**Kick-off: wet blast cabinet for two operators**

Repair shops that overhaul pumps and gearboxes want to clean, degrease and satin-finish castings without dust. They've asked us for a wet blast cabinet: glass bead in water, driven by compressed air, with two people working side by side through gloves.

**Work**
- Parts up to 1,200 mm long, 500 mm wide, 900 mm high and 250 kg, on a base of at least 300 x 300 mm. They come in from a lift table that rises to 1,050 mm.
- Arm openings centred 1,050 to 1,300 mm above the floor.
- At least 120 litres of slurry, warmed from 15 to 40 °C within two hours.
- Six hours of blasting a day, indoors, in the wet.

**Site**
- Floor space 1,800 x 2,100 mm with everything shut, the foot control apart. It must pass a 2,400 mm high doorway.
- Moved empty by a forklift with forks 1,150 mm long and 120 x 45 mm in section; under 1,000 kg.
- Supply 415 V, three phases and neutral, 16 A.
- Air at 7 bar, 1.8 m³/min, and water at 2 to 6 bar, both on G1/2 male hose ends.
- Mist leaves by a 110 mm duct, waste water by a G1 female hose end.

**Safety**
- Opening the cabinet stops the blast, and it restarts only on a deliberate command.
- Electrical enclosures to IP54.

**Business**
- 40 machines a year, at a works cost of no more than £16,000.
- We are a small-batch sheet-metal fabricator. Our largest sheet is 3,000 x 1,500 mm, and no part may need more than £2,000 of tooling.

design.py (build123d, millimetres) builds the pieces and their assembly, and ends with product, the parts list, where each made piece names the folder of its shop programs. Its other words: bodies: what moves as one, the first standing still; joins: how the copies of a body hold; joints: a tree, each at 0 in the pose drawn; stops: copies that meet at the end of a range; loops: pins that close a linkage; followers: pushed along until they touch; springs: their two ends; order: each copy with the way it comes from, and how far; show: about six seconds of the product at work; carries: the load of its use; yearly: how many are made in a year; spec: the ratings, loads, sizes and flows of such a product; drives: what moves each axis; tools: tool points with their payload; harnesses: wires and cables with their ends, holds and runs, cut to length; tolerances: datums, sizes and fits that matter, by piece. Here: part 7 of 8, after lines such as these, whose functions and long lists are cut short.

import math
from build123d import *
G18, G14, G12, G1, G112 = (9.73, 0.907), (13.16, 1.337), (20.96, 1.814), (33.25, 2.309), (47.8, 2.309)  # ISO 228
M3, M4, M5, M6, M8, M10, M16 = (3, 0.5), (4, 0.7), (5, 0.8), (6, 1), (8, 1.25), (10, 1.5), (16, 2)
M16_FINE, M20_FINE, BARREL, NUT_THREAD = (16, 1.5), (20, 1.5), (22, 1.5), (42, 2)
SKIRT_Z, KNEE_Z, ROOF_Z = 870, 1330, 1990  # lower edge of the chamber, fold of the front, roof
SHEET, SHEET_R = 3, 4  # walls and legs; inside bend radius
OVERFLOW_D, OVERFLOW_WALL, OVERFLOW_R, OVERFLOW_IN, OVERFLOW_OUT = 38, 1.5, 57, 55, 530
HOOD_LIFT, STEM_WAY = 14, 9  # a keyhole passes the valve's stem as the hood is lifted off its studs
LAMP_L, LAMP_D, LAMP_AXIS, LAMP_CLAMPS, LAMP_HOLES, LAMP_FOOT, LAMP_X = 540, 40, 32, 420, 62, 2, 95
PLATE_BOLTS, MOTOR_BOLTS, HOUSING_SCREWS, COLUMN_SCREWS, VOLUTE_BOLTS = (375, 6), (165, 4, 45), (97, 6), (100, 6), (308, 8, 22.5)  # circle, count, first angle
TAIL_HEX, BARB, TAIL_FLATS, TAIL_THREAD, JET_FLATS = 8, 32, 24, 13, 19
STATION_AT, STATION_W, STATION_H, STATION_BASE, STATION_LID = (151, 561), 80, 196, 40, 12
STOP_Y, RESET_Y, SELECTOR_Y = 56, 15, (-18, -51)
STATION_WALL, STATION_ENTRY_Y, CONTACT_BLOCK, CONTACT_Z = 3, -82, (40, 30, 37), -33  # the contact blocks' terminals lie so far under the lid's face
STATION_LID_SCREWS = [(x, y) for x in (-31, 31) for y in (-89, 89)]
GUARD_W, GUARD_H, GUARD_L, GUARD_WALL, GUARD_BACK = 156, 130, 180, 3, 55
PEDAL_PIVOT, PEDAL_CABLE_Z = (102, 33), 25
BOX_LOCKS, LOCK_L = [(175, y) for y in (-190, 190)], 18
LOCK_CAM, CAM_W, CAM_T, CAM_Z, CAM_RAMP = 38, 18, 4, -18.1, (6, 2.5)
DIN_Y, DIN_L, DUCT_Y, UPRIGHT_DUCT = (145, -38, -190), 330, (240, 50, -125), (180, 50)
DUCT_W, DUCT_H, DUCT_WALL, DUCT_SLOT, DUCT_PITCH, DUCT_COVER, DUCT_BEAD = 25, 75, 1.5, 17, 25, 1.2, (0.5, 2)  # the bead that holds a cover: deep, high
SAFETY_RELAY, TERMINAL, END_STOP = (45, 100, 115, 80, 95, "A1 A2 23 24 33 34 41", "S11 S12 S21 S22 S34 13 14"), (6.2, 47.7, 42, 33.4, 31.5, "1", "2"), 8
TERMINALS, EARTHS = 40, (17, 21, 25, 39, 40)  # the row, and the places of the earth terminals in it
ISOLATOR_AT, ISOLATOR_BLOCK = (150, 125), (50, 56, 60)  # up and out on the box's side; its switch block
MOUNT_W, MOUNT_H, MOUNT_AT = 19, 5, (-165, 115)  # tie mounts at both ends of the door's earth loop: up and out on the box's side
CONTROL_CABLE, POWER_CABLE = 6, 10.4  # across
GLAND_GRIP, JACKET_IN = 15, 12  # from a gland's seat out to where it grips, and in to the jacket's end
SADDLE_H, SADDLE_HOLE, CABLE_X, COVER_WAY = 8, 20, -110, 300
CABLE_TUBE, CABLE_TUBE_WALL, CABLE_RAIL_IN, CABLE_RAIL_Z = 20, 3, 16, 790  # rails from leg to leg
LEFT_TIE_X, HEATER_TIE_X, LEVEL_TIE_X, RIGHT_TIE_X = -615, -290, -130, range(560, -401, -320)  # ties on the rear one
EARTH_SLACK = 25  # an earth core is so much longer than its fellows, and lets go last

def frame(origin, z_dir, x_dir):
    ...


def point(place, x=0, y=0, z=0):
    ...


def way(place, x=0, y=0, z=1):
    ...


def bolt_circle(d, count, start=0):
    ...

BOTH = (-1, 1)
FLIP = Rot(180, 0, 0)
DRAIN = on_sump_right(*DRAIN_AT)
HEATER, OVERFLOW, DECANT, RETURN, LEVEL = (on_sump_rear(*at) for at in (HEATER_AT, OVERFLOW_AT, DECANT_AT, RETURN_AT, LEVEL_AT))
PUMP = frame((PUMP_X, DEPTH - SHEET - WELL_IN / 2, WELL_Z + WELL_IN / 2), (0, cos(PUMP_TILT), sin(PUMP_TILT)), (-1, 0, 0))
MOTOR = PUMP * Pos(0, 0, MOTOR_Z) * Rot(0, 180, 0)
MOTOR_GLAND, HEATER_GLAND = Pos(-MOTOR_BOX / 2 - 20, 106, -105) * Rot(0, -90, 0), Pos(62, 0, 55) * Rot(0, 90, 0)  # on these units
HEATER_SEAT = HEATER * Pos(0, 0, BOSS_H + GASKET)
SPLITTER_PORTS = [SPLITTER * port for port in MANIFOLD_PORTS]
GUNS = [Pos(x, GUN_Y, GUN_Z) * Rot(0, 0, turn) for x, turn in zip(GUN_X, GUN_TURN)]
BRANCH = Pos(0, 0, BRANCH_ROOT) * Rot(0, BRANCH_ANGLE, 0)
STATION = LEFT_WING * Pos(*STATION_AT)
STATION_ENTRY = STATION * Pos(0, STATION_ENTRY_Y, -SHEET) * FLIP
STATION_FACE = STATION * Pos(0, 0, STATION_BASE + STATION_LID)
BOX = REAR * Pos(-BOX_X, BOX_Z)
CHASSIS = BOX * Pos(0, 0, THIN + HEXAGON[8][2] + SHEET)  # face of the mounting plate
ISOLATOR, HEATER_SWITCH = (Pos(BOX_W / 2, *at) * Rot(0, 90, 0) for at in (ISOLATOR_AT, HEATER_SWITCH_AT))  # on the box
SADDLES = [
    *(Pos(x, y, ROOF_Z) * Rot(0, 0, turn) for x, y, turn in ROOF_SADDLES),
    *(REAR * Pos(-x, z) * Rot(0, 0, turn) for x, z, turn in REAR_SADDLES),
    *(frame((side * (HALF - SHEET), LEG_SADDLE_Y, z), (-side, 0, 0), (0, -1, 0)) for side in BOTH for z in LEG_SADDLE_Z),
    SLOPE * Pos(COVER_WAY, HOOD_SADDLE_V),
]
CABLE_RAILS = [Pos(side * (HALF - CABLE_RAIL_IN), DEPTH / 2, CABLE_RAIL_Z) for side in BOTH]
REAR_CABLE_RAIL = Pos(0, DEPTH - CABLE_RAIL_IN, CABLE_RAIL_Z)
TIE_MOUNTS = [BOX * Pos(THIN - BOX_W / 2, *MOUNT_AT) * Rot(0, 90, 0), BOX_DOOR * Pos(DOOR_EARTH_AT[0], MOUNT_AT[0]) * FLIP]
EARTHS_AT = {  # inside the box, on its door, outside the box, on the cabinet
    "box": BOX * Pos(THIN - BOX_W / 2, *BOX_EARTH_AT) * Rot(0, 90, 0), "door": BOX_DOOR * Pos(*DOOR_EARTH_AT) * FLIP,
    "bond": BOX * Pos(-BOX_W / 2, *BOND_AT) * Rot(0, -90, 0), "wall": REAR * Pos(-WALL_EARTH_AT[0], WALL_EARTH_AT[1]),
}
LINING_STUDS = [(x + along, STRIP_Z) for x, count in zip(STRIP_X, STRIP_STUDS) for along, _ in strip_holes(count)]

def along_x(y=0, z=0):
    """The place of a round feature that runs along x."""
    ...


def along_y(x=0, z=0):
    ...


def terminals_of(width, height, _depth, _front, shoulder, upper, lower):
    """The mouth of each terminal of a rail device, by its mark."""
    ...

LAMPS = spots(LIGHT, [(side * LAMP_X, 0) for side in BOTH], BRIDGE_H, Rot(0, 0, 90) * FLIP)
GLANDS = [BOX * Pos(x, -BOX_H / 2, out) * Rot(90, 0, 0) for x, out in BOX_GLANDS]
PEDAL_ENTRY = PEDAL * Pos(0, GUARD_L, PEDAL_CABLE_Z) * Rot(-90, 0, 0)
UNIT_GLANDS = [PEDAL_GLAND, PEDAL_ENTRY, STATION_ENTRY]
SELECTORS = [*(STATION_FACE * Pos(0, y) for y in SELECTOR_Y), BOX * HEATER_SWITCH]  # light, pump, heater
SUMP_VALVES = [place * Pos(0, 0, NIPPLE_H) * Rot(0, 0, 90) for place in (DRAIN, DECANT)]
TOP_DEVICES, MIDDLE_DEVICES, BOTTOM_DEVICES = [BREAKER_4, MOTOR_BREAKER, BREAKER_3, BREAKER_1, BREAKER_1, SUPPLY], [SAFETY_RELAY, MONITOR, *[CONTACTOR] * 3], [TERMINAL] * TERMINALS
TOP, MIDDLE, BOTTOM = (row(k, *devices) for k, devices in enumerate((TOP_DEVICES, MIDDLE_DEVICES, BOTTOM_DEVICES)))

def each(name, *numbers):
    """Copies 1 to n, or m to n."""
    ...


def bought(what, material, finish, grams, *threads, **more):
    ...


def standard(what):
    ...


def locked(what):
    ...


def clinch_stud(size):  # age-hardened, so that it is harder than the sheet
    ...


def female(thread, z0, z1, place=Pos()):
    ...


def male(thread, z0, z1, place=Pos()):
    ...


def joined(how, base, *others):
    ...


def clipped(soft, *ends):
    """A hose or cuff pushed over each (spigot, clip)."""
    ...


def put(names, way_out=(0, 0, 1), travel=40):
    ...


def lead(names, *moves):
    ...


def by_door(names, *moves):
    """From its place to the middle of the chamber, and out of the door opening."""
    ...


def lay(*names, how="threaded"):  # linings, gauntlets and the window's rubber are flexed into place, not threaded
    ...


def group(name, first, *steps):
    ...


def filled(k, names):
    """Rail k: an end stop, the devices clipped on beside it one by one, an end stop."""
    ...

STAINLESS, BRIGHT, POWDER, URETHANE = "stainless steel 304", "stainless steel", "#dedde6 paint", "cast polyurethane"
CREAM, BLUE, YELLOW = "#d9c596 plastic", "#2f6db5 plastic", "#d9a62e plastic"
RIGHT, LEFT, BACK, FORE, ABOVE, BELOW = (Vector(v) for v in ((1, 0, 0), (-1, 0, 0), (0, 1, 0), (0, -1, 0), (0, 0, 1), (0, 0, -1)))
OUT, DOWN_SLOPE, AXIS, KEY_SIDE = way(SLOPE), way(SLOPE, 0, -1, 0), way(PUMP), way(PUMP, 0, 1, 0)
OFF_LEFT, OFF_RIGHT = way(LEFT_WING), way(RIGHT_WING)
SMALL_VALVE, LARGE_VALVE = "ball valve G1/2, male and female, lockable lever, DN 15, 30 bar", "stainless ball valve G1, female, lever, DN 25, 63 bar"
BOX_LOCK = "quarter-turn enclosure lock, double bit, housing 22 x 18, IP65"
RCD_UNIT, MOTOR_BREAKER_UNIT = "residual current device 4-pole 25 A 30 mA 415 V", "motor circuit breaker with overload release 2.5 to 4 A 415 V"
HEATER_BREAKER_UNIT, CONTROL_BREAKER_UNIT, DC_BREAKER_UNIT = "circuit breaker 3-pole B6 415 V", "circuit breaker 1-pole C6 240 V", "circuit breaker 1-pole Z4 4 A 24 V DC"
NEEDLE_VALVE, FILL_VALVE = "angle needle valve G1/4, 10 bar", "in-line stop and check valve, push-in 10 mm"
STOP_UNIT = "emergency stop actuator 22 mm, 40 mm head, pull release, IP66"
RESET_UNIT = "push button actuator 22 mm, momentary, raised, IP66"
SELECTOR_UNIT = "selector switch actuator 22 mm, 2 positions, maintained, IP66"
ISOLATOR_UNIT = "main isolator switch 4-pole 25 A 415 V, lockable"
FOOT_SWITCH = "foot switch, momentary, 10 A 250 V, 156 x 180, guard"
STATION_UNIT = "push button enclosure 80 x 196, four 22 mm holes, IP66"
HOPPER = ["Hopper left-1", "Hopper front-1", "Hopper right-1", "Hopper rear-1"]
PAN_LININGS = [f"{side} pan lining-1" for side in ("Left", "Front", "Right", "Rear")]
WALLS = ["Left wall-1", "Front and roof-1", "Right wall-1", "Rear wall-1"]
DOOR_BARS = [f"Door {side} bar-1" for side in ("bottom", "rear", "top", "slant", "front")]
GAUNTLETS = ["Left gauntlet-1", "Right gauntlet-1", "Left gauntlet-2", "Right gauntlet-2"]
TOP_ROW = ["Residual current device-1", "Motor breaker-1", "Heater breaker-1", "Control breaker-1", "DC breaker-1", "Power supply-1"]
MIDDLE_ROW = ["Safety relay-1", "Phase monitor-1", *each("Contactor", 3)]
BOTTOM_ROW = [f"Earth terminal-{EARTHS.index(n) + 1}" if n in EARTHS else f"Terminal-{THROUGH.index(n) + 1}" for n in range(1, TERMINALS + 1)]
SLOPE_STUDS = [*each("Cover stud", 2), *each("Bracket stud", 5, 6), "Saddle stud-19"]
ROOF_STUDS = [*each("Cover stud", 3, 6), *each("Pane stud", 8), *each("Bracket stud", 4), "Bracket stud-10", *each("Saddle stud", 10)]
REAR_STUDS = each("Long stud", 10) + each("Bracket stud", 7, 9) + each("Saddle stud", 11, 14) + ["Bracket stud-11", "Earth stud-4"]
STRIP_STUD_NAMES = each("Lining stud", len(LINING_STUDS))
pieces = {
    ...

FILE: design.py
    "Wash valve": bought(NEEDLE_VALVE, "brass", "nickel", 140, female(G14, -14, -5), female(G14, -14, -7, along_x()[0])),
    "Wash valve stem": bought(NEEDLE_VALVE, "brass", "nickel", 7),
    "Wash nozzle": bought("jointed coolant hose G1/4 with nozzle, 180 long", "acetal (POM)", BLUE, 28, male(G14, 0, 8)),
    "Rinse nozzle": bought("bend-to-open rubber rinse nozzle, 10 mm tail", "rubber NR", "black rubber", 90),
    "Sump valve": bought(LARGE_VALVE, "stainless steel 316", BRIGHT, 330, female(G1, 0, 15), female(G1, 74, 59)),
    "Sump valve lever": bought(LARGE_VALVE, "stainless steel 316", "red paint", 190),
    "Heater": bought("screw-in immersion heater G1 1/2, 415 V 3 kW, with thermostat and cut-out", "stainless steel 316", BRIGHT, 1500, male(G112, 0, -20)),
    "Heater seal": bought("sealing ring 48 x 60 x 3", "rubber EPDM", "black rubber", 3),
    "Level switch": bought("vibrating fork level switch G1/2, 24 V DC, PNP 250 mA, on when wet, IP67", "stainless steel 316", BRIGHT, 200, male(G12, 0, -TAIL_THREAD)),
    "Switch box base": bought(STATION_UNIT, "PC", "black plastic", 150, female(M16_FINE, -SHEET, -SHEET - STATION_WALL, STATION.inverse() * STATION_ENTRY),
                              *(female(M4, STATION_BASE, STATION_BASE - 12, Pos(*at)) for at in STATION_LID_SCREWS)),
    "Switch box lid": bought(STATION_UNIT + ", lid", "PC", "#e3e1e4 plastic", 75),
    "Stop plate": bought("emergency stop legend plate, 22 mm", "PVC", "#f0b400 plastic", 2),
    "Legend plate": bought("legend plate 30 x 48, 22 mm", "aluminium", "aluminium", 2.8),
    "Emergency stop": bought(STOP_UNIT, "zinc alloy", "chrome", 45, male(BARREL, 0, -14)),
    "Emergency stop head": bought(STOP_UNIT, "PA6", "red plastic", 14),
    "Reset button": bought(RESET_UNIT, "zinc alloy", "chrome", 45, male(BARREL, 0, -14)),
    "Reset button cap": bought(RESET_UNIT, "PC", "#3d7cc9 plastic", 2.5),
    "Selector switch": bought(SELECTOR_UNIT, "zinc alloy", "chrome", 45, male(BARREL, 0, -14)),
    "Contact block": bought("contact block with ring nut for a 22 mm device, 6 A 240 V", "PA6", "grey plastic", 28, female(BARREL, 0, -11)),
    "Selector handle": bought(SELECTOR_UNIT, "PA6", "black plastic", 7),
    "Foot switch guard": bought(FOOT_SWITCH, "aluminium", "#e8892b paint", 740, female(M16_FINE, GUARD_L, GUARD_L - GUARD_WALL, along_y(0, PEDAL_CABLE_Z)[0])),
    "Foot switch base": bought(FOOT_SWITCH, "aluminium", "black paint", 450),
    "Foot switch pedal": bought(FOOT_SWITCH, "PA6", "#55504f plastic", 80),
    "Power gland": bought("cable gland M20, for 6 to 12 mm", "PA6", "light grey plastic", 10, male(M20_FINE, 0, -8)),
    "Power gland nut": bought("gland lock nut M20 x 1.5", "PA6", "light grey plastic", 1.5, female(M20_FINE, 0, 4)),
    "Control gland": bought("cable gland M16, for 4 to 8 mm", "PA6", "light grey plastic", 7, male(M16_FINE, 0, -8)),
    "Control gland nut": bought("gland lock nut M16 x 1.5", "PA6", "light grey plastic", 1, female(M16_FINE, 0, 4)),
    "Isolator": bought(ISOLATOR_UNIT, "PA6", "#f0b400 plastic", 40, male(BARREL, 0, -13)),
    "Isolator contacts": bought(ISOLATOR_UNIT + ", switch block", "PA6-GF30 V0", "black plastic", 150, female(BARREL, 0, -11)),
    "Isolator handle": bought(ISOLATOR_UNIT, "PA6", "red plastic", 25),
    "DIN rail": bought("DIN rail 35 x 7.5 x 330", "galvanised steel DX51D", "zinc steel", 120),
    "Wire duct": bought("slotted wiring duct 25 x 75 x 330", "PVC", "grey plastic", 85),
    "Duct cover": bought("wiring duct cover 25 x 330", "PVC", "grey plastic", 21),
    "Box seal": bought("self-adhesive EPDM foam strip 15 x 5, 2 m", "foam", "black rubber", 22),
    "Box buffer": bought("self-adhesive rubber buffer 22 x 10", "rubber PU", "black rubber", 4),
    "Box lock": bought(BOX_LOCK, STAINLESS, BRIGHT, 38, male(BARREL, 0, -LOCK_L)),
    "Box lock insert": bought(BOX_LOCK, STAINLESS, BRIGHT, 22, female(M5, CAM_Z - CAM_T + 0.5, CAM_Z + 8)),
    "Box lock cam": bought("cam 38 for a quarter-turn lock, square 8", STAINLESS, BRIGHT, 27),
    "Box lock nut": bought("lock nut M22 x 1.5, A2", STAINLESS, BRIGHT, 8, female(BARREL, 0, 4)),
    "Residual current device": bought(RCD_UNIT, "PA6-GF30 V0", "light grey plastic", 350),
    "Residual current toggle": bought(RCD_UNIT, "PA6-GF30 V0", BLUE, 4),
    "Motor breaker": bought(MOTOR_BREAKER_UNIT, "PA6-GF30 V0", "light grey plastic", 280),
    "Motor breaker knob": bought(MOTOR_BREAKER_UNIT, "PA6-GF30 V0", "black plastic", 5),
    "Heater breaker": bought(HEATER_BREAKER_UNIT, "PA6-GF30 V0", "light grey plastic", 204),
    "Heater breaker toggle": bought(HEATER_BREAKER_UNIT, "PA6-GF30 V0", "black plastic", 6),
    "Control breaker": bought(CONTROL_BREAKER_UNIT, "PA6-GF30 V0", "light grey plastic", 70),
    "Control breaker toggle": bought(CONTROL_BREAKER_UNIT, "PA6-GF30 V0", "black plastic", 1.5),
    "DC breaker": bought(DC_BREAKER_UNIT, "PA6-GF30 V0", "light grey plastic", 70),
    "DC breaker toggle": bought(DC_BREAKER_UNIT, "PA6-GF30 V0", "black plastic", 1.5),
    "Power supply": bought("rail power supply 24 V 5 A 120 W", "PA6-GF30 V0", "light grey plastic", 432),
    "Contactor": bought("contactor 3-pole 9 A, 1 NO and 1 NC mirror contact, coil 24 V DC 3 W with suppressor", "PA6-GF30 V0", "light grey plastic", 130),
    "Phase monitor": bought("phase monitor relay 415 V", "PA6-GF30 V0", "light grey plastic", 90),
    "Safety relay": bought("safety relay 24 V, two channels, monitored reset", "PA6-GF30 V0", "#f0b400 plastic", 375),
    "Terminal": bought("rail terminal 4 mm2 32 A", "PA6-GF30 V0", "light grey plastic", 9),
    "End stop": bought("rail end stop 8 mm, snap-on", "PA6", "grey plastic", 7),
    "Earth terminal": bought("rail earth terminal 4 mm2", "PA6-GF30 V0", "green plastic", 12),

    "Cover stud": clinch_stud("M8x15"), "Long stud": clinch_stud("M8x25"), "Pane stud": clinch_stud("M6x25"), "Rail stud": clinch_stud("M5x10"),
    **dict.fromkeys(["Lining stud", "Border stud"], clinch_stud("M6x18")),
    **dict.fromkeys(["Bracket stud", "Door stud", "Magnet stud", "Saddle stud", "Earth stud"], clinch_stud("M6x15")),
    **dict.fromkeys(["Lamp stud", "Switch box stud"], clinch_stud("M5x12")),
    **dict.fromkeys(["Lamp nut", "Switch box nut", "Rail nut"], standard("ISO4032 M5")),
    **dict.fromkeys(["Saddle nut", "Earth nut"], standard("ISO4032 M6")),
    "Bracket nut": locked("ISO4032 M6"), "Box nut": standard("ISO4032 M8"), "Pane nut": standard("ISO7040 M6"),
    **dict.fromkeys(["Hinge nut", "Volute nut"], standard("ISO7040 M8")),
    **dict.fromkeys(["Door nut", "Lining nut", "Magnet nut"], locked("DIN1587 M6")),
    "Cover nut": standard("DIN1587 M8"), "Impeller nut": locked("DIN1587 M16"),
    "Magnet washer": standard("ISO7089 M6"), "Cover washer": standard("ISO7089 M8"),
    "Name plate screw": standard("ISO7380 M3x5 with thread sealant"), "Wiper motor screw": locked("ISO7380 M4x8"), "Magnet screw": standard("ISO7380 M4x12"),
    "Door switch screw": locked("ISO7380 M4x16"), "Switch lid screw": standard("ISO7380 M4x20"), "Cam screw": locked("ISO4017 M5x10"), "Air valve screw": locked("ISO7380 M6x12"),
    **dict.fromkeys(["Wiper set screw", "Coupling set screw"], locked("ISO4026 M5x8")), "Knob set screw": locked("ISO4026 M4x5"),
    "Tank bolt": standard("ISO4017 M6x12"), "Flange bolt": locked("ISO4017 M10x25"), "Volute bolt": standard("ISO4017 M8x90"),
    "Housing screw": locked("ISO4762 M8x25"), "Column screw": locked("ISO4762 M6x35"),
}

joins = [
    *(join for side in each("Side rail", 2) for join in joined("weld", side, "Base rail-1", "Cross rail-1", "Rear rail-1")),
    *joined("weld", "Cross rail-1", *each("Fork channel", 2)),
    *joined("weld", "Base rail-1", *each("Fork channel", 2), "Left front leg-1", "Right front leg-1"),
    *joined("weld", "Side rail-1", "Right front leg-1", "Right rear leg-1"),
    *joined("weld", "Side rail-2", "Left front leg-1", "Left rear leg-1"),
    *joined("weld", "Rear rail-1", "Left rear leg-1", "Right rear leg-1"),
    ["Water block-1", "Left rear leg-1", "weld"],
    *joined("weld", "Cable rail-1", "Left front leg-1", "Left rear leg-1"),
    *joined("weld", "Cable rail-2", "Right front leg-1", "Right rear leg-1"),
    *joined("weld", "Rear cable rail-1", "Left rear leg-1", "Right rear leg-1"),
    *joined("press", "Left front leg-1", *each("Saddle stud", 15, 16), *each("Switch box stud", 2)),
    *joined("press", "Right front leg-1", *each("Saddle stud", 17, 18)),
    *([side, other, "weld"] for k, side in enumerate(HOPPER) for other in (HOPPER[k - 1], "Sump floor-1", WALLS[k])),
    *([wall, WALLS[k - 1], "weld"] for k, wall in enumerate(WALLS)),
    *joined("weld", "Hopper left-1", *each("Floor bearer", 3), "Floor joist-4"),
    *(join for k in (1, 2) for join in joined("weld", f"Valve bar-{k}", "Floor ledge-1", "Floor bearer-1", f"Weld socket-{k}", f"Weld socket-{k + 2}")),
    *(join for guide in each("Pump guide", 2) for join in joined("weld", guide, "Hopper rear-1", "Well plate-1")),
    *(join for k in (1, 2) for join in joined("weld", f"Gun holder-{k}", f"Holder foot-{k}", f"Gun collar-{k}")),
    *joined("weld", "Hopper front-1", "Air sleeve-1", "Stirrer bracket-1", "Floor ledge-1"),
    *joined("weld", "Hopper right-1", "Drain nipple-1", *each("Floor bearer", 3), "Floor joist-5", "Door rim-1"),
    *joined("weld", "Hopper rear-1", "Heater boss-1", "Drain nipple-2", "Weld tail-2", "Overflow pipe-1", "Weld socket-5", "Floor bearer-3"),
    *(join for joist in each("Floor joist", 5) for join in joined("weld", joist, *each("Floor bearer", 2, 3))),
    *([f"Bearer keel-{k}", f"Floor bearer-{k}", "weld"] for k in (1, 2)),
    ["Stirrer nozzle-1", "Stirrer bracket-1", "weld"],
    *joined("weld", "Left wall-1", "Left front leg-1", "Left rear leg-1", *each("Roof rib", 2)),
    *joined("weld", "Right wall-1", "Right front leg-1", "Right rear leg-1", *each("Roof rib", 2), "Door rim-1", "Sill lip-1"),
    *joined("weld", "Rear wall-1", "Left rear leg-1", "Right rear leg-1", "Well hood-1", "Well cheek-1", "Well plate-1", "Vent spigot-1", "Vent baffle-1", "Fill socket-1"),
    *joined("weld", "Hinge post-1", *WALLS[1:]), *joined("weld", "Well plate-1", "Well hood-1", "Well cheek-1"),
    ["Well cheek-1", "Well hood-1", "weld"], ["Box flange-1", "Control box-1", "weld"],
    *joined("weld", "Front and roof-1", "Rear wall-1", "Left front leg-1", "Right front leg-1", *each("Roof rib", 2), *each("Port collar", 4), *each("Holder foot", 2), "Rinse holder-1",
            "Wiper boss-1", "Wash pipe-1", "Roof nipple-1", "Switch pad-1"),
    *joined("press", "Front and roof-1", *SLOPE_STUDS, *ROOF_STUDS),
    *joined("press", "Rear wall-1", *REAR_STUDS, *STRIP_STUD_NAMES),
    *joined("press", "Right wall-1", *each("Door stud", 2)), *joined("press", "Mounting plate-1", *each("Rail stud", 14)),
    *joined("press", "Lamp bridge-1", *each("Lamp stud", 4)), *joined("press", "Lamp bridge-2", *each("Lamp stud", 5, 8)),
    *joined("press", "Door skin-1", *each("Door stud", 3, 6), *each("Border stud", 5), *each("Magnet stud", 2)),
    *joined("press", "Control box-1", "Earth stud-1", "Earth stud-3"), ["Earth stud-2", "Box door-1", "press"],
    *joined("weld", "Control box-1", *each("Box lug", 2)), *joined("weld", "Box door-1", *each("Box door lug", 2)), ["Box seal-1", "Box flange-1", "glue"],
    ["Tie mount-1", "Control box-1", "glue"], *joined("glue", "Box door-1", "Tie mount-2", "Box buffer-1"),
    *joined("weld", "Lamp cover-1", *each("Cover end", 2)),
    *joined("weld", "Drip tray-1", "Right front leg-1", "Right rear leg-1", "Weld tail-1"),
    *joined("weld", "Settling tank-1", "Tank front-1", "Tank rear-1", *each("Weir", 2)),
    ["Tank bracket-1", "Tank front-1", "weld"], ["Drain nipple-3", "Tank rear-1", "weld"], ["Tank lid-1", "Settling tank-1", "rests"],
    *joined("weld", "Door skin-1", *DOOR_BARS, "Door stile-1"), *joined("weld", "Door stile-1", *each("Hinge leaf", 3)),
    *([bar, DOOR_BARS[k - 1], "weld"] for k, bar in enumerate(DOOR_BARS)),
    *joined("weld", "Motor stool-1", "Pump plate-1", "Motor flange-1"), *joined("weld", "Pump plate-1", *each("Lifting arm", 2)),
    *joined("weld", "Pump column-1", "Column flange-1", "Column foot-1"),
    ["Delivery pipe-1", "Column foot-1", "weld"],
    *joined("weld", "Strainer drum-1", "Clamp ring-1", "Strainer end-1"),
    ["Left lining-1", "Left wall-1", "glue"], ["Rear lining-1", "Rear wall-1", "glue"], *joined("glue", "Hinge post-1", *each("Post lining", 2)), *joined("glue", "Door skin-1", "Door lining-1", "Door border-1"),
    *joined("glue", "Front and roof-1", "Middle roof lining-1", "Rear roof lining-1"), *joined("glue", "Well hood-1", "Well lining-1", "Cheek lining-1"), ["Cheek lining-2", "Well cheek-1", "glue"],
    *([lining, side, "glue"] for lining, side in zip(PAN_LININGS, HOPPER)), ["Sump mat-1", "Sump floor-1", "glue"],
    *([f"{side} front floor-1", bearer, "rests"] for side in ("Left", "Right") for bearer in ("Floor ledge-1", *each("Floor bearer", 2))),
    *([f"{side} rear floor-1", bearer, "rests"] for k, side in enumerate(("Left", "Right"), 1) for bearer in (f"Floor joist-{k}", "Floor joist-3", f"Floor joist-{k + 3}", *each("Floor bearer", 2, 3))),
    *joined("weld", "Bridge plate-1", *each("Bridge peg", 2)), ["Bridge plate-1", "Fork channel-2", "rests"],
    *([f"Lamp tube-{k}", f"{other}-{k}", how] for k in (1, 2) for other, how in (("Lamp", "glue"), ("Lamp clamps", "press"))),
    ["Door seal-1", "Door rim-1", "press"], ["Sill seal-1", "Sill lip-1", "clamp"], ["Locking strip-1", "Window rubber-1", "press"],
    *(join for k, name in enumerate(GAUNTLETS, 1) for join in clipped(name, (f"Port collar-{k}", f"Gauntlet clamp-{k}"))),
    *joined("press", "Wiper boss-1", *each("Wiper bush", 2), "Wiper seal-1"),
    *([f"Hinge pin-{k}", f"Hinge bracket-{k}", "press"] for k in (1, 2, 3)),
    *(join for k in (1, 2, 3) for join in joined("press", f"Hinge leaf-{k}", f"Hinge bush-{k}", f"Hinge bush-{k + 3}")),
    ["Latch pin-1", "Latch housing-1", "press"], ["Latch pin-2", "Latch keeper-1", "press"],
    *joined("press", "Pump shaft-1", "Upper bearing inner-1", "Lower bearing inner-1", "Flinger-1"),
    ["Shaft seal-1", "Bearing cap-1", "press"], ["Upper bearing outer-1", "Bearing O-ring-1", "press"],  # the outer ring can still slide in it
    ["Impeller-1", "Impeller hub-1", "overmould"],
    *([f"Jet sleeve-{k}", f"Air jet-{k}", "press"] for k in (1, 2)),
    *(join for hose_name, *ends in (("Left slurry feed", 1, 6), ("Right slurry feed", 2, 7), ("Left slurry", 8, 4), ("Right slurry", 9, 5))
      for join in clipped(f"{hose_name} hose-1", *((f"Slurry tail-{k}", f"Slurry hose clamp-{k}") for k in ends))),
    *clipped("Stirrer hose-1", ("Slurry tail-3", "Slurry hose clamp-3"), ("Stirrer nozzle-1", "Slurry hose clamp-10")),
    *(join for k, side in enumerate(("Left", "Right"), 1) for join in (
        *clipped(f"{side} air feed hose-1", (f"Air tail-{k}", f"Air hose clamp-{k}"), (f"Angle tail-{k}", f"Air hose clamp-{k + 6}")),
        *clipped(f"{side} air hose-1", (f"Air tail-{k + 2}", f"Air hose clamp-{k + 2}"), (f"Air jet-{k}", f"Air hose clamp-{k + 4}")))),
    *clipped("Rinse hose-1", ("Roof nipple-1", "Rinse hose clamp-1"), ("Rinse nozzle-1", "Rinse hose clamp-2")),
    *clipped("Tray hose-1", ("Weld tail-1", "Tray hose clamp-1"), ("Weld tail-2", "Tray hose clamp-2")),
    *clipped("Overflow spout-1", ("Overflow pipe-1", "Spout clamp-1")),
    *(join for side, first in (("Left", 1), ("Right", 4)) for kind in ("slurry", "air") for join in joined("clamp", f"{side} {kind} hose-1", *each("Hose tie", first, first + 2))),
    *joined("press", "Gauge tube-1", *each("Gauge elbow", 2)),
    *joined("press", "Fill tube-1", "Water elbow-1", "Fill valve-1"),
    *joined("press", "Sump tube-1", "Fill valve-1", "Water elbow-2"), ["Tube clip-5", "Sump tube-1", "clamp"],
    *joined("press", "Water riser-1", "Water fitting-1", "Water tee-1"),
    *joined("clamp", "Water riser-1", *each("Tube clip", 4)),
    *joined("press", "Wash tube-1", "Water tee-1", "Water fitting-2"),
    *(join for k, names in enumerate((TOP_ROW, MIDDLE_ROW, BOTTOM_ROW), 1) for join in joined("snap", f"DIN rail-{k}", *each("End stop", 2 * k - 1, 2 * k), *names)),
    *([cover, duct, "snap"] for cover, duct in zip(each("Duct cover", 4), each("Wire duct", 4))),
]

welding = [
    {"put": ["Base rail-1"]}, put(each("Side rail", 2)), put(["Rear rail-1", "Cross rail-1"]), put(each("Fork channel", 2)),
    group("left leg", "Left front leg-1", put(each("Saddle stud", 15, 16), LEFT), put(each("Switch box stud", 2), -OFF_LEFT, 20)), put("@left leg", travel=120),
    group("right leg", "Right front leg-1", put(each("Saddle stud", 17, 18), RIGHT)), put("@right leg", travel=120),
    put(["Left rear leg-1", "Right rear leg-1"], travel=120), put("Water block-1", RIGHT, 150), put("Cable rail-1", LEFT), put("Cable rail-2", RIGHT),
    *(group(f"bearer {k}", f"Floor bearer-{k}", put(f"Bearer keel-{k}", BELOW)) for k in (1, 2)),
    *(group(f"valve bar {k}", f"Valve bar-{k}", put([f"Weld socket-{k}", f"Weld socket-{k + 2}"])) for k in (1, 2)),
    group("ledge", "Floor ledge-1", *(put(f"@valve bar {k}", BACK) for k in (1, 2))),
    *(group(f"holder {k}", f"Gun holder-{k}", put(f"Holder foot-{k}", FORE), put(f"Gun collar-{k}", LEFT)) for k in (1, 2)),
    group("hopper", "Sump floor-1", *(put(side, out, 100) for side, out in zip(HOPPER, (LEFT, FORE, RIGHT, BACK))),
          put(["Heater boss-1", "Drain nipple-2", "Weld tail-2", "Weld socket-5"], way(HEATER)), put("Drain nipple-1", way(DRAIN)),
          lead("Overflow pipe-1", way(OVERFLOW) * -(OVERFLOW_OUT + 20), ABOVE * 500), put("Air sleeve-1", travel=150), put("Stirrer bracket-1", travel=550), put("Stirrer nozzle-1", travel=550),
          put("@ledge", travel=60), put("Floor bearer-3", travel=60), *(put(f"@bearer {k}", travel=100) for k in (1, 2)), put(each("Floor joist", 5), travel=60)),
    put("@hopper", travel=700), put("Rear cable rail-1", BACK),
    put("Left wall-1", LEFT), group("right wall", "Right wall-1", put(each("Door stud", 2), LEFT), put(["Door rim-1", "Sill lip-1"], RIGHT)), put("@right wall", RIGHT), put(each("Roof rib", 2), travel=60),
    group("rear wall", "Rear wall-1", put(REAR_STUDS, FORE), put(STRIP_STUD_NAMES, BACK), put(["Well hood-1", "Vent baffle-1", "Hinge post-1", "Fill socket-1"], FORE), put("Well cheek-1", RIGHT), put("Well plate-1", FORE + BELOW), put("Vent spigot-1", BACK)),
    put("@rear wall", BACK, 320), lead(each("Pump guide", 2), FORE * 20, KEY_SIDE * 120, AXIS * 1300),
    group("front", "Front and roof-1", put(SLOPE_STUDS, -OUT), put(ROOF_STUDS, BELOW), put(each("Port collar", 4), FORE), put("Rinse holder-1", BACK), *(put(f"@holder {k}", BACK) for k in (1, 2)),
          put(["Wiper boss-1", "Wash pipe-1"], OUT), put("Roof nipple-1", BELOW)),
    put("@front", FORE, 1550), put("Drip tray-1", RIGHT), put("Weld tail-1", BELOW), put("Switch pad-1"),
]

glazing = [
    lay("Sump mat-1", *PAN_LININGS[::2]), lay(*PAN_LININGS[1::2]), lay("Left lining-1", "Middle roof lining-1", "Rear roof lining-1"), lay("Rear lining-1", "Post lining-1"),
    lay(*each("Cheek lining", 2), "Post lining-2"), lay("Well lining-1"),
    *(lead(names, FORE * 400, RIGHT * 1550) for names in (["Left lining strip-1", "Right lining strip-1"], each("Lining nut", len(LINING_STUDS)))),
    lay("Window rubber-1"), put("Window-1", OUT), put("Locking strip-1", OUT),
    put("Wiper bush-1", OUT), by_door("Wiper bush-2", OUT * -30), by_door("Wiper seal-1", OUT * -30), by_door("Wash nozzle-1", OUT * -20),
    group("spindle", "Wiper spindle-1", put("Wiper rocker-1", OUT), put("Wiper set screw-1", DOWN_SLOPE)), put("@spindle", OUT, 90),
    by_door(["Wiper arm-1", "Wiper bow-1", "Wiper blade-1"], OUT * -30), by_door("Wiper set screw-2", DOWN_SLOPE * 12, RIGHT * 30),
    group("wiper drive", "Wiper bracket-1", put(["Wiper gearbox-1", "Wiper motor-1", "Wiper motor tags-1", "Wiper motor shaft-1"], OUT), put(each("Wiper motor screw", 4), -OUT),
          put("Wiper crank-1", -OUT), put("Wiper set screw-3", DOWN_SLOPE), put("Wiper link-1", -OUT), put("Shoulder screw-2", -OUT)),
    put("@wiper drive", OUT), put(["Shoulder screw-1", *each("Bracket nut", 5, 6)], OUT),
    put("Lamp gasket-1"), put("Pane surround-1"), put("Lamp pane-1"), put("Lamp gasket-2"), put("Lamp frame-1"), put(each("Pane nut", 8)),
    group("rear bridge", "Lamp bridge-2", put(each("Lamp stud", 5, 8))),
    group("lamps", "Lamp bridge-1", put(each("Lamp stud", 4)), *(put([f"Lamp-{k}", f"Lamp tube-{k}", f"Lamp clamps-{k}"], BELOW, 100) for k in (1, 2)),
          put("@rear bridge", travel=100), put(each("Lamp nut", 8), BELOW, 100)),
    put("@lamps"), put(each("Bracket nut", 4)),
]

pump_build = [
    group("rotor", "Pump shaft-1", put(["Lower bearing inner-1", "Lower bearing outer-1"], -AXIS, 720), put("Circlip-1", -AXIS, 700), put(each("Shaft key", 2), KEY_SIDE)),
    group("cap", "Bearing cap-1", put("Shaft seal-1", -AXIS), put("Housing O-ring-2", AXIS)),
    group("column", "Pump column-1", put("Column flange-1", AXIS), put("Column foot-1", -AXIS), put("Delivery pipe-1", KEY_SIDE, 80)),
    group("stool", "Pump plate-1", put("Motor stool-1", AXIS), put("Motor flange-1", AXIS), put(each("Lifting arm", 2), AXIS)),
    group("impeller", "Impeller hub-1", lay("Impeller-1", how="poured")),
    group("strainer", "Clamp ring-1", put("Strainer drum-1", -AXIS), put("Strainer end-1", -AXIS)),
    group("pump", "Bearing housing-1", put("@rotor", -AXIS, 340), put("Bearing O-ring-1", AXIS, 80), put(["Upper bearing inner-1", "Upper bearing outer-1"], AXIS, 80), put("Wave spring-1", AXIS, 80),
          put("Coupling hub-1", AXIS), put("Coupling set screw-1", KEY_SIDE), put("@cap", -AXIS, 700), put("Flinger-1", -AXIS, 680), put("@column", -AXIS, 680),
          *(lead(f"Column screw-{k}", AXIS * -40, way(PUMP, x, y, 0) * 4) for k, (x, y) in enumerate(bolt_circle(*COLUMN_SCREWS), 1)),
          put("Volute-1", -AXIS, 80), put("@impeller", -AXIS, 80), put("Impeller washer-1", -AXIS), put("Impeller nut-1", -AXIS),
          put("Suction cover-1", -AXIS), put("@strainer", -AXIS), put(each("Volute bolt", 8), AXIS, 100), put(each("Volute nut", 8), -AXIS),
          lead("Slurry manifold-1", AXIS * 25, KEY_SIDE * 100), put(["Stop valve-3", "Stop valve lever-3"], way(SPLITTER_PORTS[2])),
          *(put(f"Slurry tail-{k}", way(port)) for k, port in enumerate(SPLITTER_PORTS, 1)),
          put("Housing O-ring-1", AXIS, 90), put("@stool", AXIS, 90), put(each("Housing screw", 6), AXIS, 150), put("Coupling spider-1", AXIS, 90)),
    put("Pump gasket-1", AXIS, 400), put("@pump", AXIS, 1400), put(each("Flange bolt", 6), AXIS, 400),
    group("motor", ["Pump motor-1", "Pump motor cowl-1", "Pump motor shaft-1"], put("Coupling hub-2", -AXIS), put("Coupling set screw-2", KEY_SIDE)),
    put("@motor", AXIS, 300), *(lead(f"Flange bolt-{k}", AXIS * 26, way(PUMP, x, y, 0) * 0.6, AXIS * 400) for k, (x, y) in enumerate(bolt_circle(*MOTOR_BOLTS), 7)),
    *(lead(f"Slurry hose clamp-{k}", way(port) * 40, FORE * 280, ABOVE * 400, RIGHT * 900) for k, port in enumerate(SPLITTER_PORTS, 1)),
]

pipework = [
    put("Heater seal-1", way(HEATER)), lead("Heater-1", way(HEATER) * 330, BACK * 600), lead("Level switch-1", way(LEVEL) * 90, BACK * 600),
    *(put([f"Sump valve-{k}", f"Sump valve lever-{k}"], way(valve)) for k, valve in enumerate(SUMP_VALVES, 1)),
    lead("Water elbow-1", ABOVE * 20, RIGHT * 120, BACK * 250), lead("Water fitting-1", BACK * 15, RIGHT * 120, BACK * 250), put("Water elbow-2", BACK),
    group("tank", "Settling tank-1", put("Weir-1", FORE, 150), put("Weir-2", BACK, 150), put("Tank front-1", FORE), put("Tank rear-1", BACK), put("Tank bracket-1", FORE), put("Drain nipple-3", BACK)),
    put("@tank", BACK, 100), lead(each("Tank bolt", 2), ABOVE * 300, BACK * 450), lead("Spout clamp-1", way(OVERFLOW) * 25, BACK * 300), lay("Overflow spout-1"), put("Tank lid-1", BACK, 320),
    put(["Gauge-1", "Gauge dial-1", "Gauge hand-1", "Gauge glass-1"], OFF_RIGHT, 60),
    lead("Gauge ring-1", OFF_RIGHT * -45, BELOW * 300, BACK * 250, RIGHT * 250), lead("Gauge elbow-2", OFF_RIGHT * -12, BELOW * 300, BACK * 250, RIGHT * 250),
    group("air line", ["Regulator-1", "Regulator knob-1"], put("Gauge elbow-1", -OFF_RIGHT), put("Air pipe-1", BELOW), put("Air solenoid valve-1", BELOW), put("Air nipple-1", BELOW),
          put("Air elbow-1", BELOW), put("Air nipple-2", BACK), put("Air filter-1", BACK), put(["Air inlet valve-1", "Air inlet lever-1"], BACK),
          put("Hexagon nipple-1"), put("Blast solenoid valve-1"), put(["Union stub-1", "Union swivel-1", "Union nut-1"])),
    lead("@air line", OFF_RIGHT * -62, BELOW * 62, (LEFT + BACK) * 20, BACK * 73, LEFT * 165, FORE * 165, ABOVE * 40, FORE * 400),
    put(["Regulator nut-1", *each("Air valve screw", 2)], OFF_RIGHT, 70), lay("Gauge tube-1"),
    by_door("Riser O-ring-1", ABOVE * 300),
    group("air tee", "Air tee-1", put(each("Non-return valve", 2), LEFT, 60), put("Air riser-1", BELOW), put(each("Air tail", 2) + each("Air hose clamp", 2), LEFT, 100), put("Tee plug-1", BACK)),
    by_door("@air tee", ABOVE * 300),
    *(lead([f"{tail}-{k + n}", f"{clip}-{k + m}"], BELOW * 20, RIGHT * 90, BACK * 80, ABOVE * 200, BACK * 400, RIGHT * 900)
      for tail, n, clip, m in (("Angle tail", 0, "Air hose clamp", 6), ("Slurry tail", 5, "Slurry hose clamp", 5)) for k in (1, 2)),
    *(by_door([f"Stop valve-{k}", f"Stop valve lever-{k}"], ABOVE * 80) for k in (4, 5, 1, 2)),
    by_door(each("Air tail", 3, 4) + each("Air hose clamp", 3, 4), ABOVE * 80), by_door(each("Slurry tail", 8, 9) + each("Slurry hose clamp", 8, 9), ABOVE * 80),
    *(step for k in (1, 2) for step in (
        group(f"jet {k}", f"Air jet-{k}", put(f"Jet sleeve-{k}", BELOW, 60)),
        group(f"gun {k}", f"Gun body-{k}", put(f"@jet {k}", travel=100), put(f"Slurry tail-{k + 3}", way(GUNS[k - 1] * BRANCH)), put(f"Nozzle O-ring-{k}", BELOW), put(f"Blast nozzle-{k}", BELOW), put(f"Nozzle nut-{k}", BELOW, 80),
              put(f"Air hose clamp-{k + 4}"), put(f"Slurry hose clamp-{k + 3}", way(GUNS[k - 1] * BRANCH))),
        by_door(f"@gun {k}", ABOVE * 50))),
    by_door(each("Gun clamp screw", 2), FORE * 30, BELOW * 100),
    by_door(["Rinse nozzle-1", "Rinse hose clamp-2"], ABOVE * 160), by_door("Rinse hose clamp-1", BELOW * 60),
    lead("Slurry hose clamp-10", ABOVE * 800, RIGHT * 900), put("Tray hose clamp-1", BELOW), lead("Tray hose clamp-2", way(RETURN) * 40, BACK * 500),
    lay(*(f"{side} {kind} feed hose-1" for side in ("Left", "Right") for kind in ("slurry", "air"))),
    lay("Stirrer hose-1", "Left slurry hose-1", "Right slurry hose-1", "Tray hose-1"), lay("Left air hose-1", "Right air hose-1"), lay(*each("Hose tie", 6), how="tied"),
    put([*each("Tube clip", 3), "Tube clip-5"], BACK), put([*each("Bracket nut", 7, 9), "Bracket nut-11"], BACK), put(["Tube clip-4", "Water tee-1"]), put("Bracket nut-10"),
    put(["Wash valve-1", "Wash valve stem-1"], OUT), put("Water fitting-2", LEFT),
    lay("Fill tube-1", "Water riser-1", "Wash tube-1"), put(["Fill valve-1", "Fill valve handle-1"], RIGHT), lay("Sump tube-1"),
]

closing = [
    group("cover", "Lamp cover-1", put("Cover end-1", FORE), put("Cover end-2", BACK)),
    put("@cover", travel=130), put(each("Cover washer", 3, 6)), put(each("Cover nut", 3, 6)),
    lead("Hood-1", OUT * HOOD_LIFT, DOWN_SLOPE * 12, OUT * 170), put(each("Cover washer", 2), OUT), put(each("Cover nut", 2), OUT), put("Wash knob-1", DOWN_SLOPE), put("Knob set screw-1", LEFT, 20),
    lead("Left rear floor-1", ABOVE * 10, FORE * 380, ABOVE * 60, RIGHT * 1550), lead("Right rear floor-1", FORE * 400, ABOVE * 60, RIGHT * 850),
    lead("Left front floor-1", ABOVE * 10, BACK * 220, ABOVE * 50, RIGHT * 1550), lead("Right front floor-1", ABOVE * 10, BACK * 220, ABOVE * 50, RIGHT * 850),
    lay("Rinse hose-1", *GAUNTLETS), put(each("Gauntlet clamp", 4), FORE), put("Name plate-1", FORE), put(each("Name plate screw", 2), FORE),
    group("bridge plate", "Bridge plate-1", put(each("Bridge peg", 2), BELOW)), lead("@bridge plate", ABOVE * 20, RIGHT * 900),
]

door_build = [
    put(["Door seal-1", "Sill seal-1"], RIGHT),
    group("latch", "Latch housing-1", put("Latch spring-1", FORE, 120), put("Latch bolt-1", FORE, 120), put("Latch handle-1", RIGHT, 60), put("Latch pin-1", travel=50)),
    group("door", "Door skin-1", *(put(bar, LEFT) for bar in DOOR_BARS), put("Door stile-1", BACK), put(each("Hinge leaf", 3), BACK),
          put(each("Door stud", 3, 6) + each("Magnet stud", 2), LEFT), put(each("Border stud", 5), RIGHT),
          put(each("Hinge bush", 3)), put(each("Hinge bush", 4, 6), BELOW), put(["Door lining-1", "Door border-1"], LEFT), put(each("Border washer", 5), LEFT), put(each("Door nut", 7, 11), LEFT),
          put("@latch", RIGHT), put(each("Door nut", 3, 6), RIGHT), put("Magnet bracket-1", RIGHT), put(each("Magnet washer", 2), RIGHT), put(each("Magnet nut", 2), RIGHT),
          put("Door magnet-1", LEFT), put(each("Magnet screw", 2))),
    put(each("Hinge bracket", 3), BACK), put(each("Hinge nut", 6), BACK), put("@door", RIGHT, 100), put(each("Hinge pin", 3), travel=110),
    group("keeper", "Latch keeper-1", put("Keeper roller-1", BACK), put("Latch pin-2", travel=50)),
    lead("@keeper", RIGHT * 15, FORE * 100), put(each("Door nut", 2), RIGHT),
]

electrics = [
    *(step for name in ("Tie saddle", "Saddle nut") for step in (
        put(each(name, 10)), put(each(name, 11, 14), BACK), put(f"{name}-19", OUT),
        lead(each(name, 15, 16), RIGHT * 30, BACK * 150, LEFT * 100), lead(each(name, 17, 18), LEFT * 30, BACK * 150, RIGHT * 200))),
    put("Door switch-1"), put(each("Door switch screw", 2)), put("Switch box base-1", OFF_LEFT), put(each("Switch box nut", 2), OFF_LEFT, 60),
    group("switch lid", "Switch box lid-1", put(["Stop plate-1", *each("Legend plate", 3)], OFF_LEFT),
          put(["Emergency stop-1", "Emergency stop head-1"], OFF_LEFT), put(["Reset button-1", "Reset button cap-1"], OFF_LEFT),
          *(put([f"Selector switch-{k}", f"Selector handle-{k}"], OFF_LEFT) for k in (1, 2)), put(each("Contact block", 4), -OFF_LEFT)),
    put("Control gland-9", OFF_LEFT), put("Control gland nut-9", -OFF_LEFT), lead("Control gland-11", OFF_LEFT * -30, BACK * 200, LEFT * 300),
    put(["Foot switch guard-1", "Foot switch base-1", "Foot switch pedal-1"]), put("Control gland-10", way(PEDAL_ENTRY)),
    group("box", "Control box-1", put("Earth stud-1", RIGHT), put("Earth stud-3", LEFT), put("Box flange-1", BACK), put(each("Box lug", 2), RIGHT)),
    put("@box", BACK), put(each("Box nut", 4), BACK, 200), lead("Tie mount-1", LEFT * 40, BACK * 120),
    group("chassis", "Mounting plate-1", put(each("Rail stud", 14), FORE), put(each("DIN rail", 3) + each("Wire duct", 4), BACK), put(each("Rail nut", 14), BACK, 80),
          *filled(1, TOP_ROW), *filled(2, MIDDLE_ROW), *filled(3, BOTTOM_ROW)),
    put("@chassis", BACK, 200), put(each("Box nut", 5, 8), BACK, 200),
    put(each("Power gland", 3) + each("Control gland", 8), BELOW), lead(each("Power gland nut", 3) + each("Control gland nut", 8), ABOVE * 40, BACK * 150),
    put("Legend plate-4", LEFT), put(["Selector switch-3", "Selector handle-3"], LEFT), lead("Contact block-5", RIGHT * 30, BACK * 120),
    put(["Isolator-1", "Isolator handle-1"], LEFT), lead("Isolator contacts-1", RIGHT * 30, BACK * 120),
    put("@switch lid", OFF_LEFT, 45), put(each("Switch lid screw", 4), OFF_LEFT),
    lead("Earth nut-1", LEFT * 40, BACK * 140), put("Earth nut-3", RIGHT), put("Earth nut-4", BACK), lead("Duct cover-4", BACK * 10, BELOW * 100, BACK * 140), put(each("Duct cover", 3), BACK, 140),
    put("Box seal-1", BACK),
    group("box door", "Box door-1", put("Earth stud-2", BACK), put(each("Box door lug", 2), RIGHT), put(["Earth nut-2", "Tie mount-2"], FORE), put("Box buffer-1", BACK),
          *(put([f"Box lock-{k}", f"Box lock insert-{k}"], BACK) for k in (1, 2)), put(each("Box lock nut", 2), FORE), put(each("Box lock cam", 2), FORE), put(each("Cam screw", 2), FORE)),
    put("@box door", BACK, 45), put(each("Shoulder screw", 3, 4), travel=20),  # the door is hung with its cams turned open
]


def tie(copy, place, lift):
    return {"tie": copy, "at": point(place, z=lift), "along": way(place, 0, 1, 0)}


def on_rear_rail(x, side, d):
    return tie("Rear cable rail-1", REAR_CABLE_RAIL * Pos(x, 0) * side * Rot(0, 0, 90), (CABLE_TUBE + d) / 2)


def unit(copy, place, by="lead", **more):
    return {"on": copy, "by": by, "at": point(place), "out": way(place), **more}


def holds_of(runs):
    return {step: HOLDS[step] for run in runs for step in run if isinstance(step, str) and step in HOLDS}


def harness(name, runs, *cables):
    """Cables, each (name, far end, gland of the box, mm2, amps, nets, first terminal). Inside the gland the jacket ends, and the cores go on
    to terminals side by side."""
    laid = {"name": name, "after": "Isolator contacts-1", "ends": {}, "runs": runs, "cables": [], "wires": []}
    for cable, far, gland, area, amps, nets, first in cables:
        k, stripped, cores = BOX_GLAND_NAMES.index(gland), f"{cable} strip", []
        laid["ends"] |= {cable: far, stripped: {"by": "strip", "at": point(GLANDS[k], z=-JACKET_IN), "along": ABOVE}}
        runs.append([gland, IN_GLAND, stripped])
        for pin, net in enumerate(nets.split(), 1):
            n = first + pin - 1
            far_pin, colour = PINOUTS[cable][pin - 1] if cable in PINOUTS else (pin, {"PE": "green-yellow", "N": "blue"}.get(net, CORE_COLOURS[pin - 1]))
            mouth = point(BOTTOM[n] * terminals_of(*TERMINAL)["2"])
            laid["ends"][f"X{n}"] = {"on": BOTTOM_ROW[n - 1], "by": "ferrule", "at": mouth, "out": BELOW}
            runs.append([stripped, round(1.15 * (mouth - point(GLANDS[k], z=-JACKET_IN)).length) + EARTH_SLACK * (net == "PE"), f"X{n}"])
            cores.append([net, str(far_pin), str(pin), colour, 0 if net == "PE" else amps])
            laid["wires"].append([net, f"{stripped}.{pin}", f"X{n}.1", f"{area} mm2 {colour}", cores[-1][-1]])
        laid["cables"].append({"kind": f"{len(cores)}x{area} grey cable", "d": POWER_CABLE if k < 3 else CONTROL_CABLE, "from": cable, "to": stripped, "cores": cores})
    return {**laid, "holds": holds_of(runs)}


def wired_to_switches(laid):
    """In the switch box each core goes up one side to its contact block."""
    for pin, (net, (k, side, up)) in enumerate(SWITCH_NETS.items(), 1):
        y = (STOP_Y, RESET_Y, *SELECTOR_Y)[k - 1] + up
        laid["ends"][net] = unit(f"Contact block-{k}", STATION_FACE * Pos(side * CONTACT_BLOCK[0] / 2, y, CONTACT_Z) * Rot(0, side * 90, 0), "screw")
        laid["runs"].append(["switches", y + 122, *(point(STATION_FACE, side * 29, guide, -36) for guide in range(-66, y - 8, 25)), net])
        laid["wires"].append([net, f"switches.{pin}", f"{net}.1", f"0.25 mm2 {CORE_COLOURS[pin - 1]}", 2])
    for before, k, y in (("+24V", 3, SELECTOR_Y[0]), ("common 3", 2, RESET_Y)):
        laid["ends"][f"common {k}"] = unit(f"Contact block-{k}", STATION_FACE * Pos(-CONTACT_BLOCK[0] / 2, y, CONTACT_Z) * Rot(0, -90, 0), "screw")
        laid["runs"].append([before, 43, f"common {k}"])
        laid["wires"].append(["+24V", f"{before}.1", f"common {k}.1", "0.25 mm2 red", 2])
    return laid


def panel(name, level, *circuits):
    """Single wires in the control box; a circuit is (size and colour, amps, chain, ...), and a chain is a net with the terminals that it joins in turn.
    Each side of a device is one end, and is fed from the duct that it faces, in which the wires lie at the given level."""
    ends, wires, taps = {}, [], {}
    for wire, amps, *chains in circuits:
        for net, *stops in map(str.split, chains):
            pins = []
            for device, mark in (stop.split(":") for stop in stops):
                copy, mouths = DEVICES[device]
                end = f"{device} {'upper' if way(mouths[mark]).Z > 0 else 'lower'}"
                ends.setdefault(end, {"on": copy, "by": "ferrule", "out": way(mouths[mark]), "pins": {}})["pins"][mark] = point(mouths[mark])
                pins.append(f"{end}.{mark}")
            wires += [[net, *pair, wire, amps] for pair in zip(pins, pins[1:])]
    for end, words in ends.items():
        words["at"] = sum(words["pins"].values(), Vector()) / len(words["pins"])
        x, y, _ = point(CHASSIS.inverse() * Pos(words["at"] + words["out"] * 40))
        duct = min(range(3), key=lambda k: abs(DUCT_Y[k] - y))
        taps.setdefault((duct, UPRIGHT_DUCT[0] if x > DIN_L / 2 else round(x / DUCT_PITCH) * DUCT_PITCH), []).append(end)
    return {"name": name, "after": "Isolator contacts-1", "ends": ends, "wires": wires, **in_ducts(ends, taps, level)}


def in_ducts(ends, taps, level):
    """The trunk runs along the upright duct and into each level one; taps are the ends that leave it, by duct and slot."""
    spot = lambda duct, x: point(CHASSIS, x, DUCT_Y[duct], level)
    label = lambda duct, x: f"duct {duct + 1} at {x}"
    corners = [(k, UPRIGHT_DUCT[0]) for k in range(3)]
    lines = [sorted({corners[k], *(tap for tap in taps if tap[0] == k)}, reverse=True) for k in range(3)]
    paths = [[corners[1], corners[0]], [corners[1], corners[2]], *([a, b] for line in lines for a, b in zip(line, line[1:])), *([tap, end] for tap in taps for end in taps[tap])]
    for node in sum(lines, []):  # where nothing branches off, the wires only turn
        onward = [path for path in paths if path[0] == node]
        if len(onward) == 1:
            next(path for path in paths if path[-1] == node).extend(onward[0][1:])
            paths.remove(onward[0])
    runs = []
    for *nodes, last in paths:
        lead_in = 0 if last not in ends else 35 if nodes[-1] in corners else 5
        points = [*(spot(*node) for node in nodes), ends[last]["at"] + ends[last]["out"] * lead_in if lead_in else spot(*last)]
        via = [label(*nodes[0]), round(sum((a - b).length for a, b in zip(points, points[1:])) + max(lead_in - 1, 1)), *points[1:-1], last if lead_in else label(*last)]
        turns_corner = any(node in corners for node in nodes[1:])
        runs.append(via if lead_in and not turns_corner else {"via": via, "in": f"Wire duct-{4 if last in corners else (nodes[-1] if lead_in else last)[0] + 1}"})
    return {"runs": runs, "holds": {label(*node): {"at": spot(*node), "along": ABOVE if node in corners else RIGHT} for node, *_ in paths}}


def earth_lead(name, source, stud, *runs):
    return {"name": name, "after": "Isolator contacts-1", "ends": {"source": source, "stud": stud}, "holds": holds_of(runs), "runs": runs,
            "wires": [["PE", "source.1", "stud.1", "2.5 mm2 green-yellow"]]}


def earth_terminal(n):
    copy, mouths = DEVICES[f"X{n}"]
    return unit(copy, mouths["1"], "ferrule")


def out_of_duct(level, length, to):
    """An earth lead's run through the slot over the last terminals, and out of the open end of the lowest duct."""
    return ["source", length, *(point(CHASSIS, x, DUCT_Y[2], level) for x in (-4.5 * DUCT_PITCH, -DIN_L / 2)), to]


def earth_ring(stud, out):
    return {"on": f"Earth stud-{list(EARTHS_AT).index(stud) + 1}", "by": "ring M6", "at": point(EARTHS_AT[stud]), "out": out, "row": way(EARTHS_AT[stud])}


# Devices in the control box by their letters: copy, and the mouths of its terminals
DEVICES = {
    **{letter: (copy, {mark: place * mouth for mark, mouth in terminals_of(*device).items()}) for letter, copy, place, device in zip(
        ["F0", "Q1", "F1", "F2", "F3", "G1", "K0", "B1", "K1", "K2", "K3", *(f"X{n}" for n in range(1, TERMINALS + 1))],
        TOP_ROW + MIDDLE_ROW + BOTTOM_ROW, TOP[1:-1] + MIDDLE[1:-1] + BOTTOM[1:-1], TOP_DEVICES + MIDDLE_DEVICES + BOTTOM_DEVICES)},
    "Q0": ("Isolator contacts-1", {str(2 * k + 1 + (side > 0)): BOX * ISOLATOR * Pos(18 - 12 * k, side * ISOLATOR_BLOCK[1] / 2, -42) * Rot(-90 * side, 0, 0) for k in range(4) for side in BOTH}),
    "S1": ("Contact block-5", {mark: SELECTORS[2] * Pos(7 * side, CONTACT_BLOCK[1] / 2, CONTACT_Z) * Rot(-90, 0, 0) for mark, side in zip(("13", "14"), BOTH)}),
}
# Contact block, side, height on it
SWITCH_NETS = {"STOP1": (1, -1, 7), "STOP2": (1, 1, 7), "STOP3": (1, -1, -7), "STOP4": (1, 1, -7), "+24V": (4, -1, 0), "RESET": (2, 1, 0), "LIGHT": (3, 1, 0), "PUMP": (4, 1, 0)}
CORE_COLOURS = ["brown", "black", "grey", "white", "red", "violet", "orange", "pink"]
COIL_PINS = [(4, "black"), (3, "blue")]  # +24 V and 0 V of a valve coil on an M12 plug, ISO 20401
SENSOR_PINS = [(1, "brown"), (2, "blue"), (3, "black")]  # supply, 0 V and output in a three-wire sensor's lead, IEC 60947-5-2
PINOUTS = {"valve": COIL_PINS, "blast valve": COIL_PINS, "level": SENSOR_PINS}
BOX_GLAND_NAMES, IN_GLAND = each("Power gland", 3) + each("Control gland", 8), GLAND_GRIP + JACKET_IN
HOLDS = {
    **{name: {"by": name, "at": point(gland, z=GLAND_GRIP), "along": way(gland)} for name, gland in zip(BOX_GLAND_NAMES + each("Control gland", 9, 11), GLANDS + UNIT_GLANDS)},
    **{f"S{k}": tie(f"Tie saddle-{k}", saddle, SADDLE_H + 6.5) for k, saddle in enumerate(SADDLES, 1)},
    **{f"{side}{n}": tie(f"Cable rail-{k}", CABLE_RAILS[k - 1] * Pos(0, y), lift) for k, side, lift in ((1, "L", CABLE_TUBE / 2 + CONTROL_CABLE), (2, "R", -CABLE_TUBE / 2 - CONTROL_CABLE)) for n, y in enumerate((-400, 0, 400), 1)},
    "L4": on_rear_rail(LEFT_TIE_X, FLIP, 2 * CONTROL_CABLE),
    "heater tie": on_rear_rail(HEATER_TIE_X, Rot(-90, 0, 0), POWER_CABLE),
    **{f"R{n}": on_rear_rail(x, FLIP, 2 * CONTROL_CABLE) for n, x in enumerate(RIGHT_TIE_X, 4)},
    "level tie": on_rear_rail(LEVEL_TIE_X, Rot(-90, 0, 0), CONTROL_CABLE),
    "box mount": tie("Tie mount-1", TIE_MOUNTS[0], MOUNT_H + 2),
    "door mount": {**tie("Tie mount-2", TIE_MOUNTS[1], MOUNT_H + 2), "after": "@box door"},
    "fork": {"at": [COVER_WAY, 500, ROOF_Z + 14], "along": FORE},
    "overflow": tie("Overflow pipe-1", OVERFLOW * frame((0, 0, 250), (1, 0, 0), (0, 1, 0)), (OVERFLOW_D + POWER_CABLE) / 2),
}
LAMP_ENDS = [[lamp * Pos(side * LAMP_L / 2, 0, LAMP_AXIS) * Rot(0, side * 90, 0) for side in BOTH] for lamp in LAMPS]

# Supplies and what they feed
#   415 V 3 + N + PE, 8.3 A, fused at 16 A on site: 5 x 2.5 through power gland 1; isolator, residual current device
#     heater 3 kW 4.2 A: heater breaker, contactor 2, its own thermostat and cut-out; 4 x 1.5 through power gland 2
#     pump motor 1.5 kW 3.5 A: motor breaker, which also feeds the phase monitor, contactors 3 and 1 in series; 4 x 1.5 through power gland 3
#   24 V DC 3.2 A: control breaker, rail power supply of 5 A, DC breaker of 4 A for the thinnest cores
#     foot switch: in series with safety relay and pump selector to contactor 1 and the blast valve; control gland 1
#     air solenoid valve 0.35 A: safety relay, with contactor 3; control gland 2
#     blast valve 0.35 A: foot switch; control gland 7
#     level switch: safety relay and heater selector feed it, and it pulls in contactor 2 while it is wet; control gland 8
#     emergency stop, two selectors, and reset through the mirror contacts of contactors 1 and 3: control gland 3
#     two lamps 1.4 A: light selector; control gland 4
#     wiper motor 0.6 A: light selector, safety relay and contactor 1, so it sweeps only while the guns wet the glass; control gland 5
#     door switch: safety relay; control gland 6
#   Earth: five terminals, joined by their rail, from the supply to heater, motor, power supply and its 0 V, the box and its door; a strap from the box to the cabinet
# In the box: Q0 isolator, F0 residual current device, Q1 motor breaker, F1 heater breaker, F2 control breaker, G1 power supply,
# F3 DC breaker, K0 safety relay, B1 phase monitor, K1 pump contactor, K2 heater contactor, K3 safety contactor, S1 heater selector, X terminals
harnesses = [
    harness("Supply", [["mains", 270, "Power gland-1"]], ("mains", {"by": "open", "at": point(GLANDS[0], z=280), "out": ABOVE}, "Power gland-1", 2.5, 8.3, "L1 L2 L3 N PE", 13)),
    harness("Heater", [["heater", 330, "overflow", 495, "heater tie", 275, "Power gland-2"]], ("heater", unit("Heater-1", HEATER_SEAT * HEATER_GLAND), "Power gland-2", 1.5, 4.2, "H1 H2 H3 PE", 18)),
    harness("Pump", [["motor", 400, [70, 1460, 1345], [40, 1535, 1260], "S14", 620, [-160, 1590, 850], "Power gland-3"]], ("motor", unit("Pump motor-1", MOTOR * MOTOR_GLAND), "Power gland-3", 1.5, 3.5, "U V W PE", 22)),
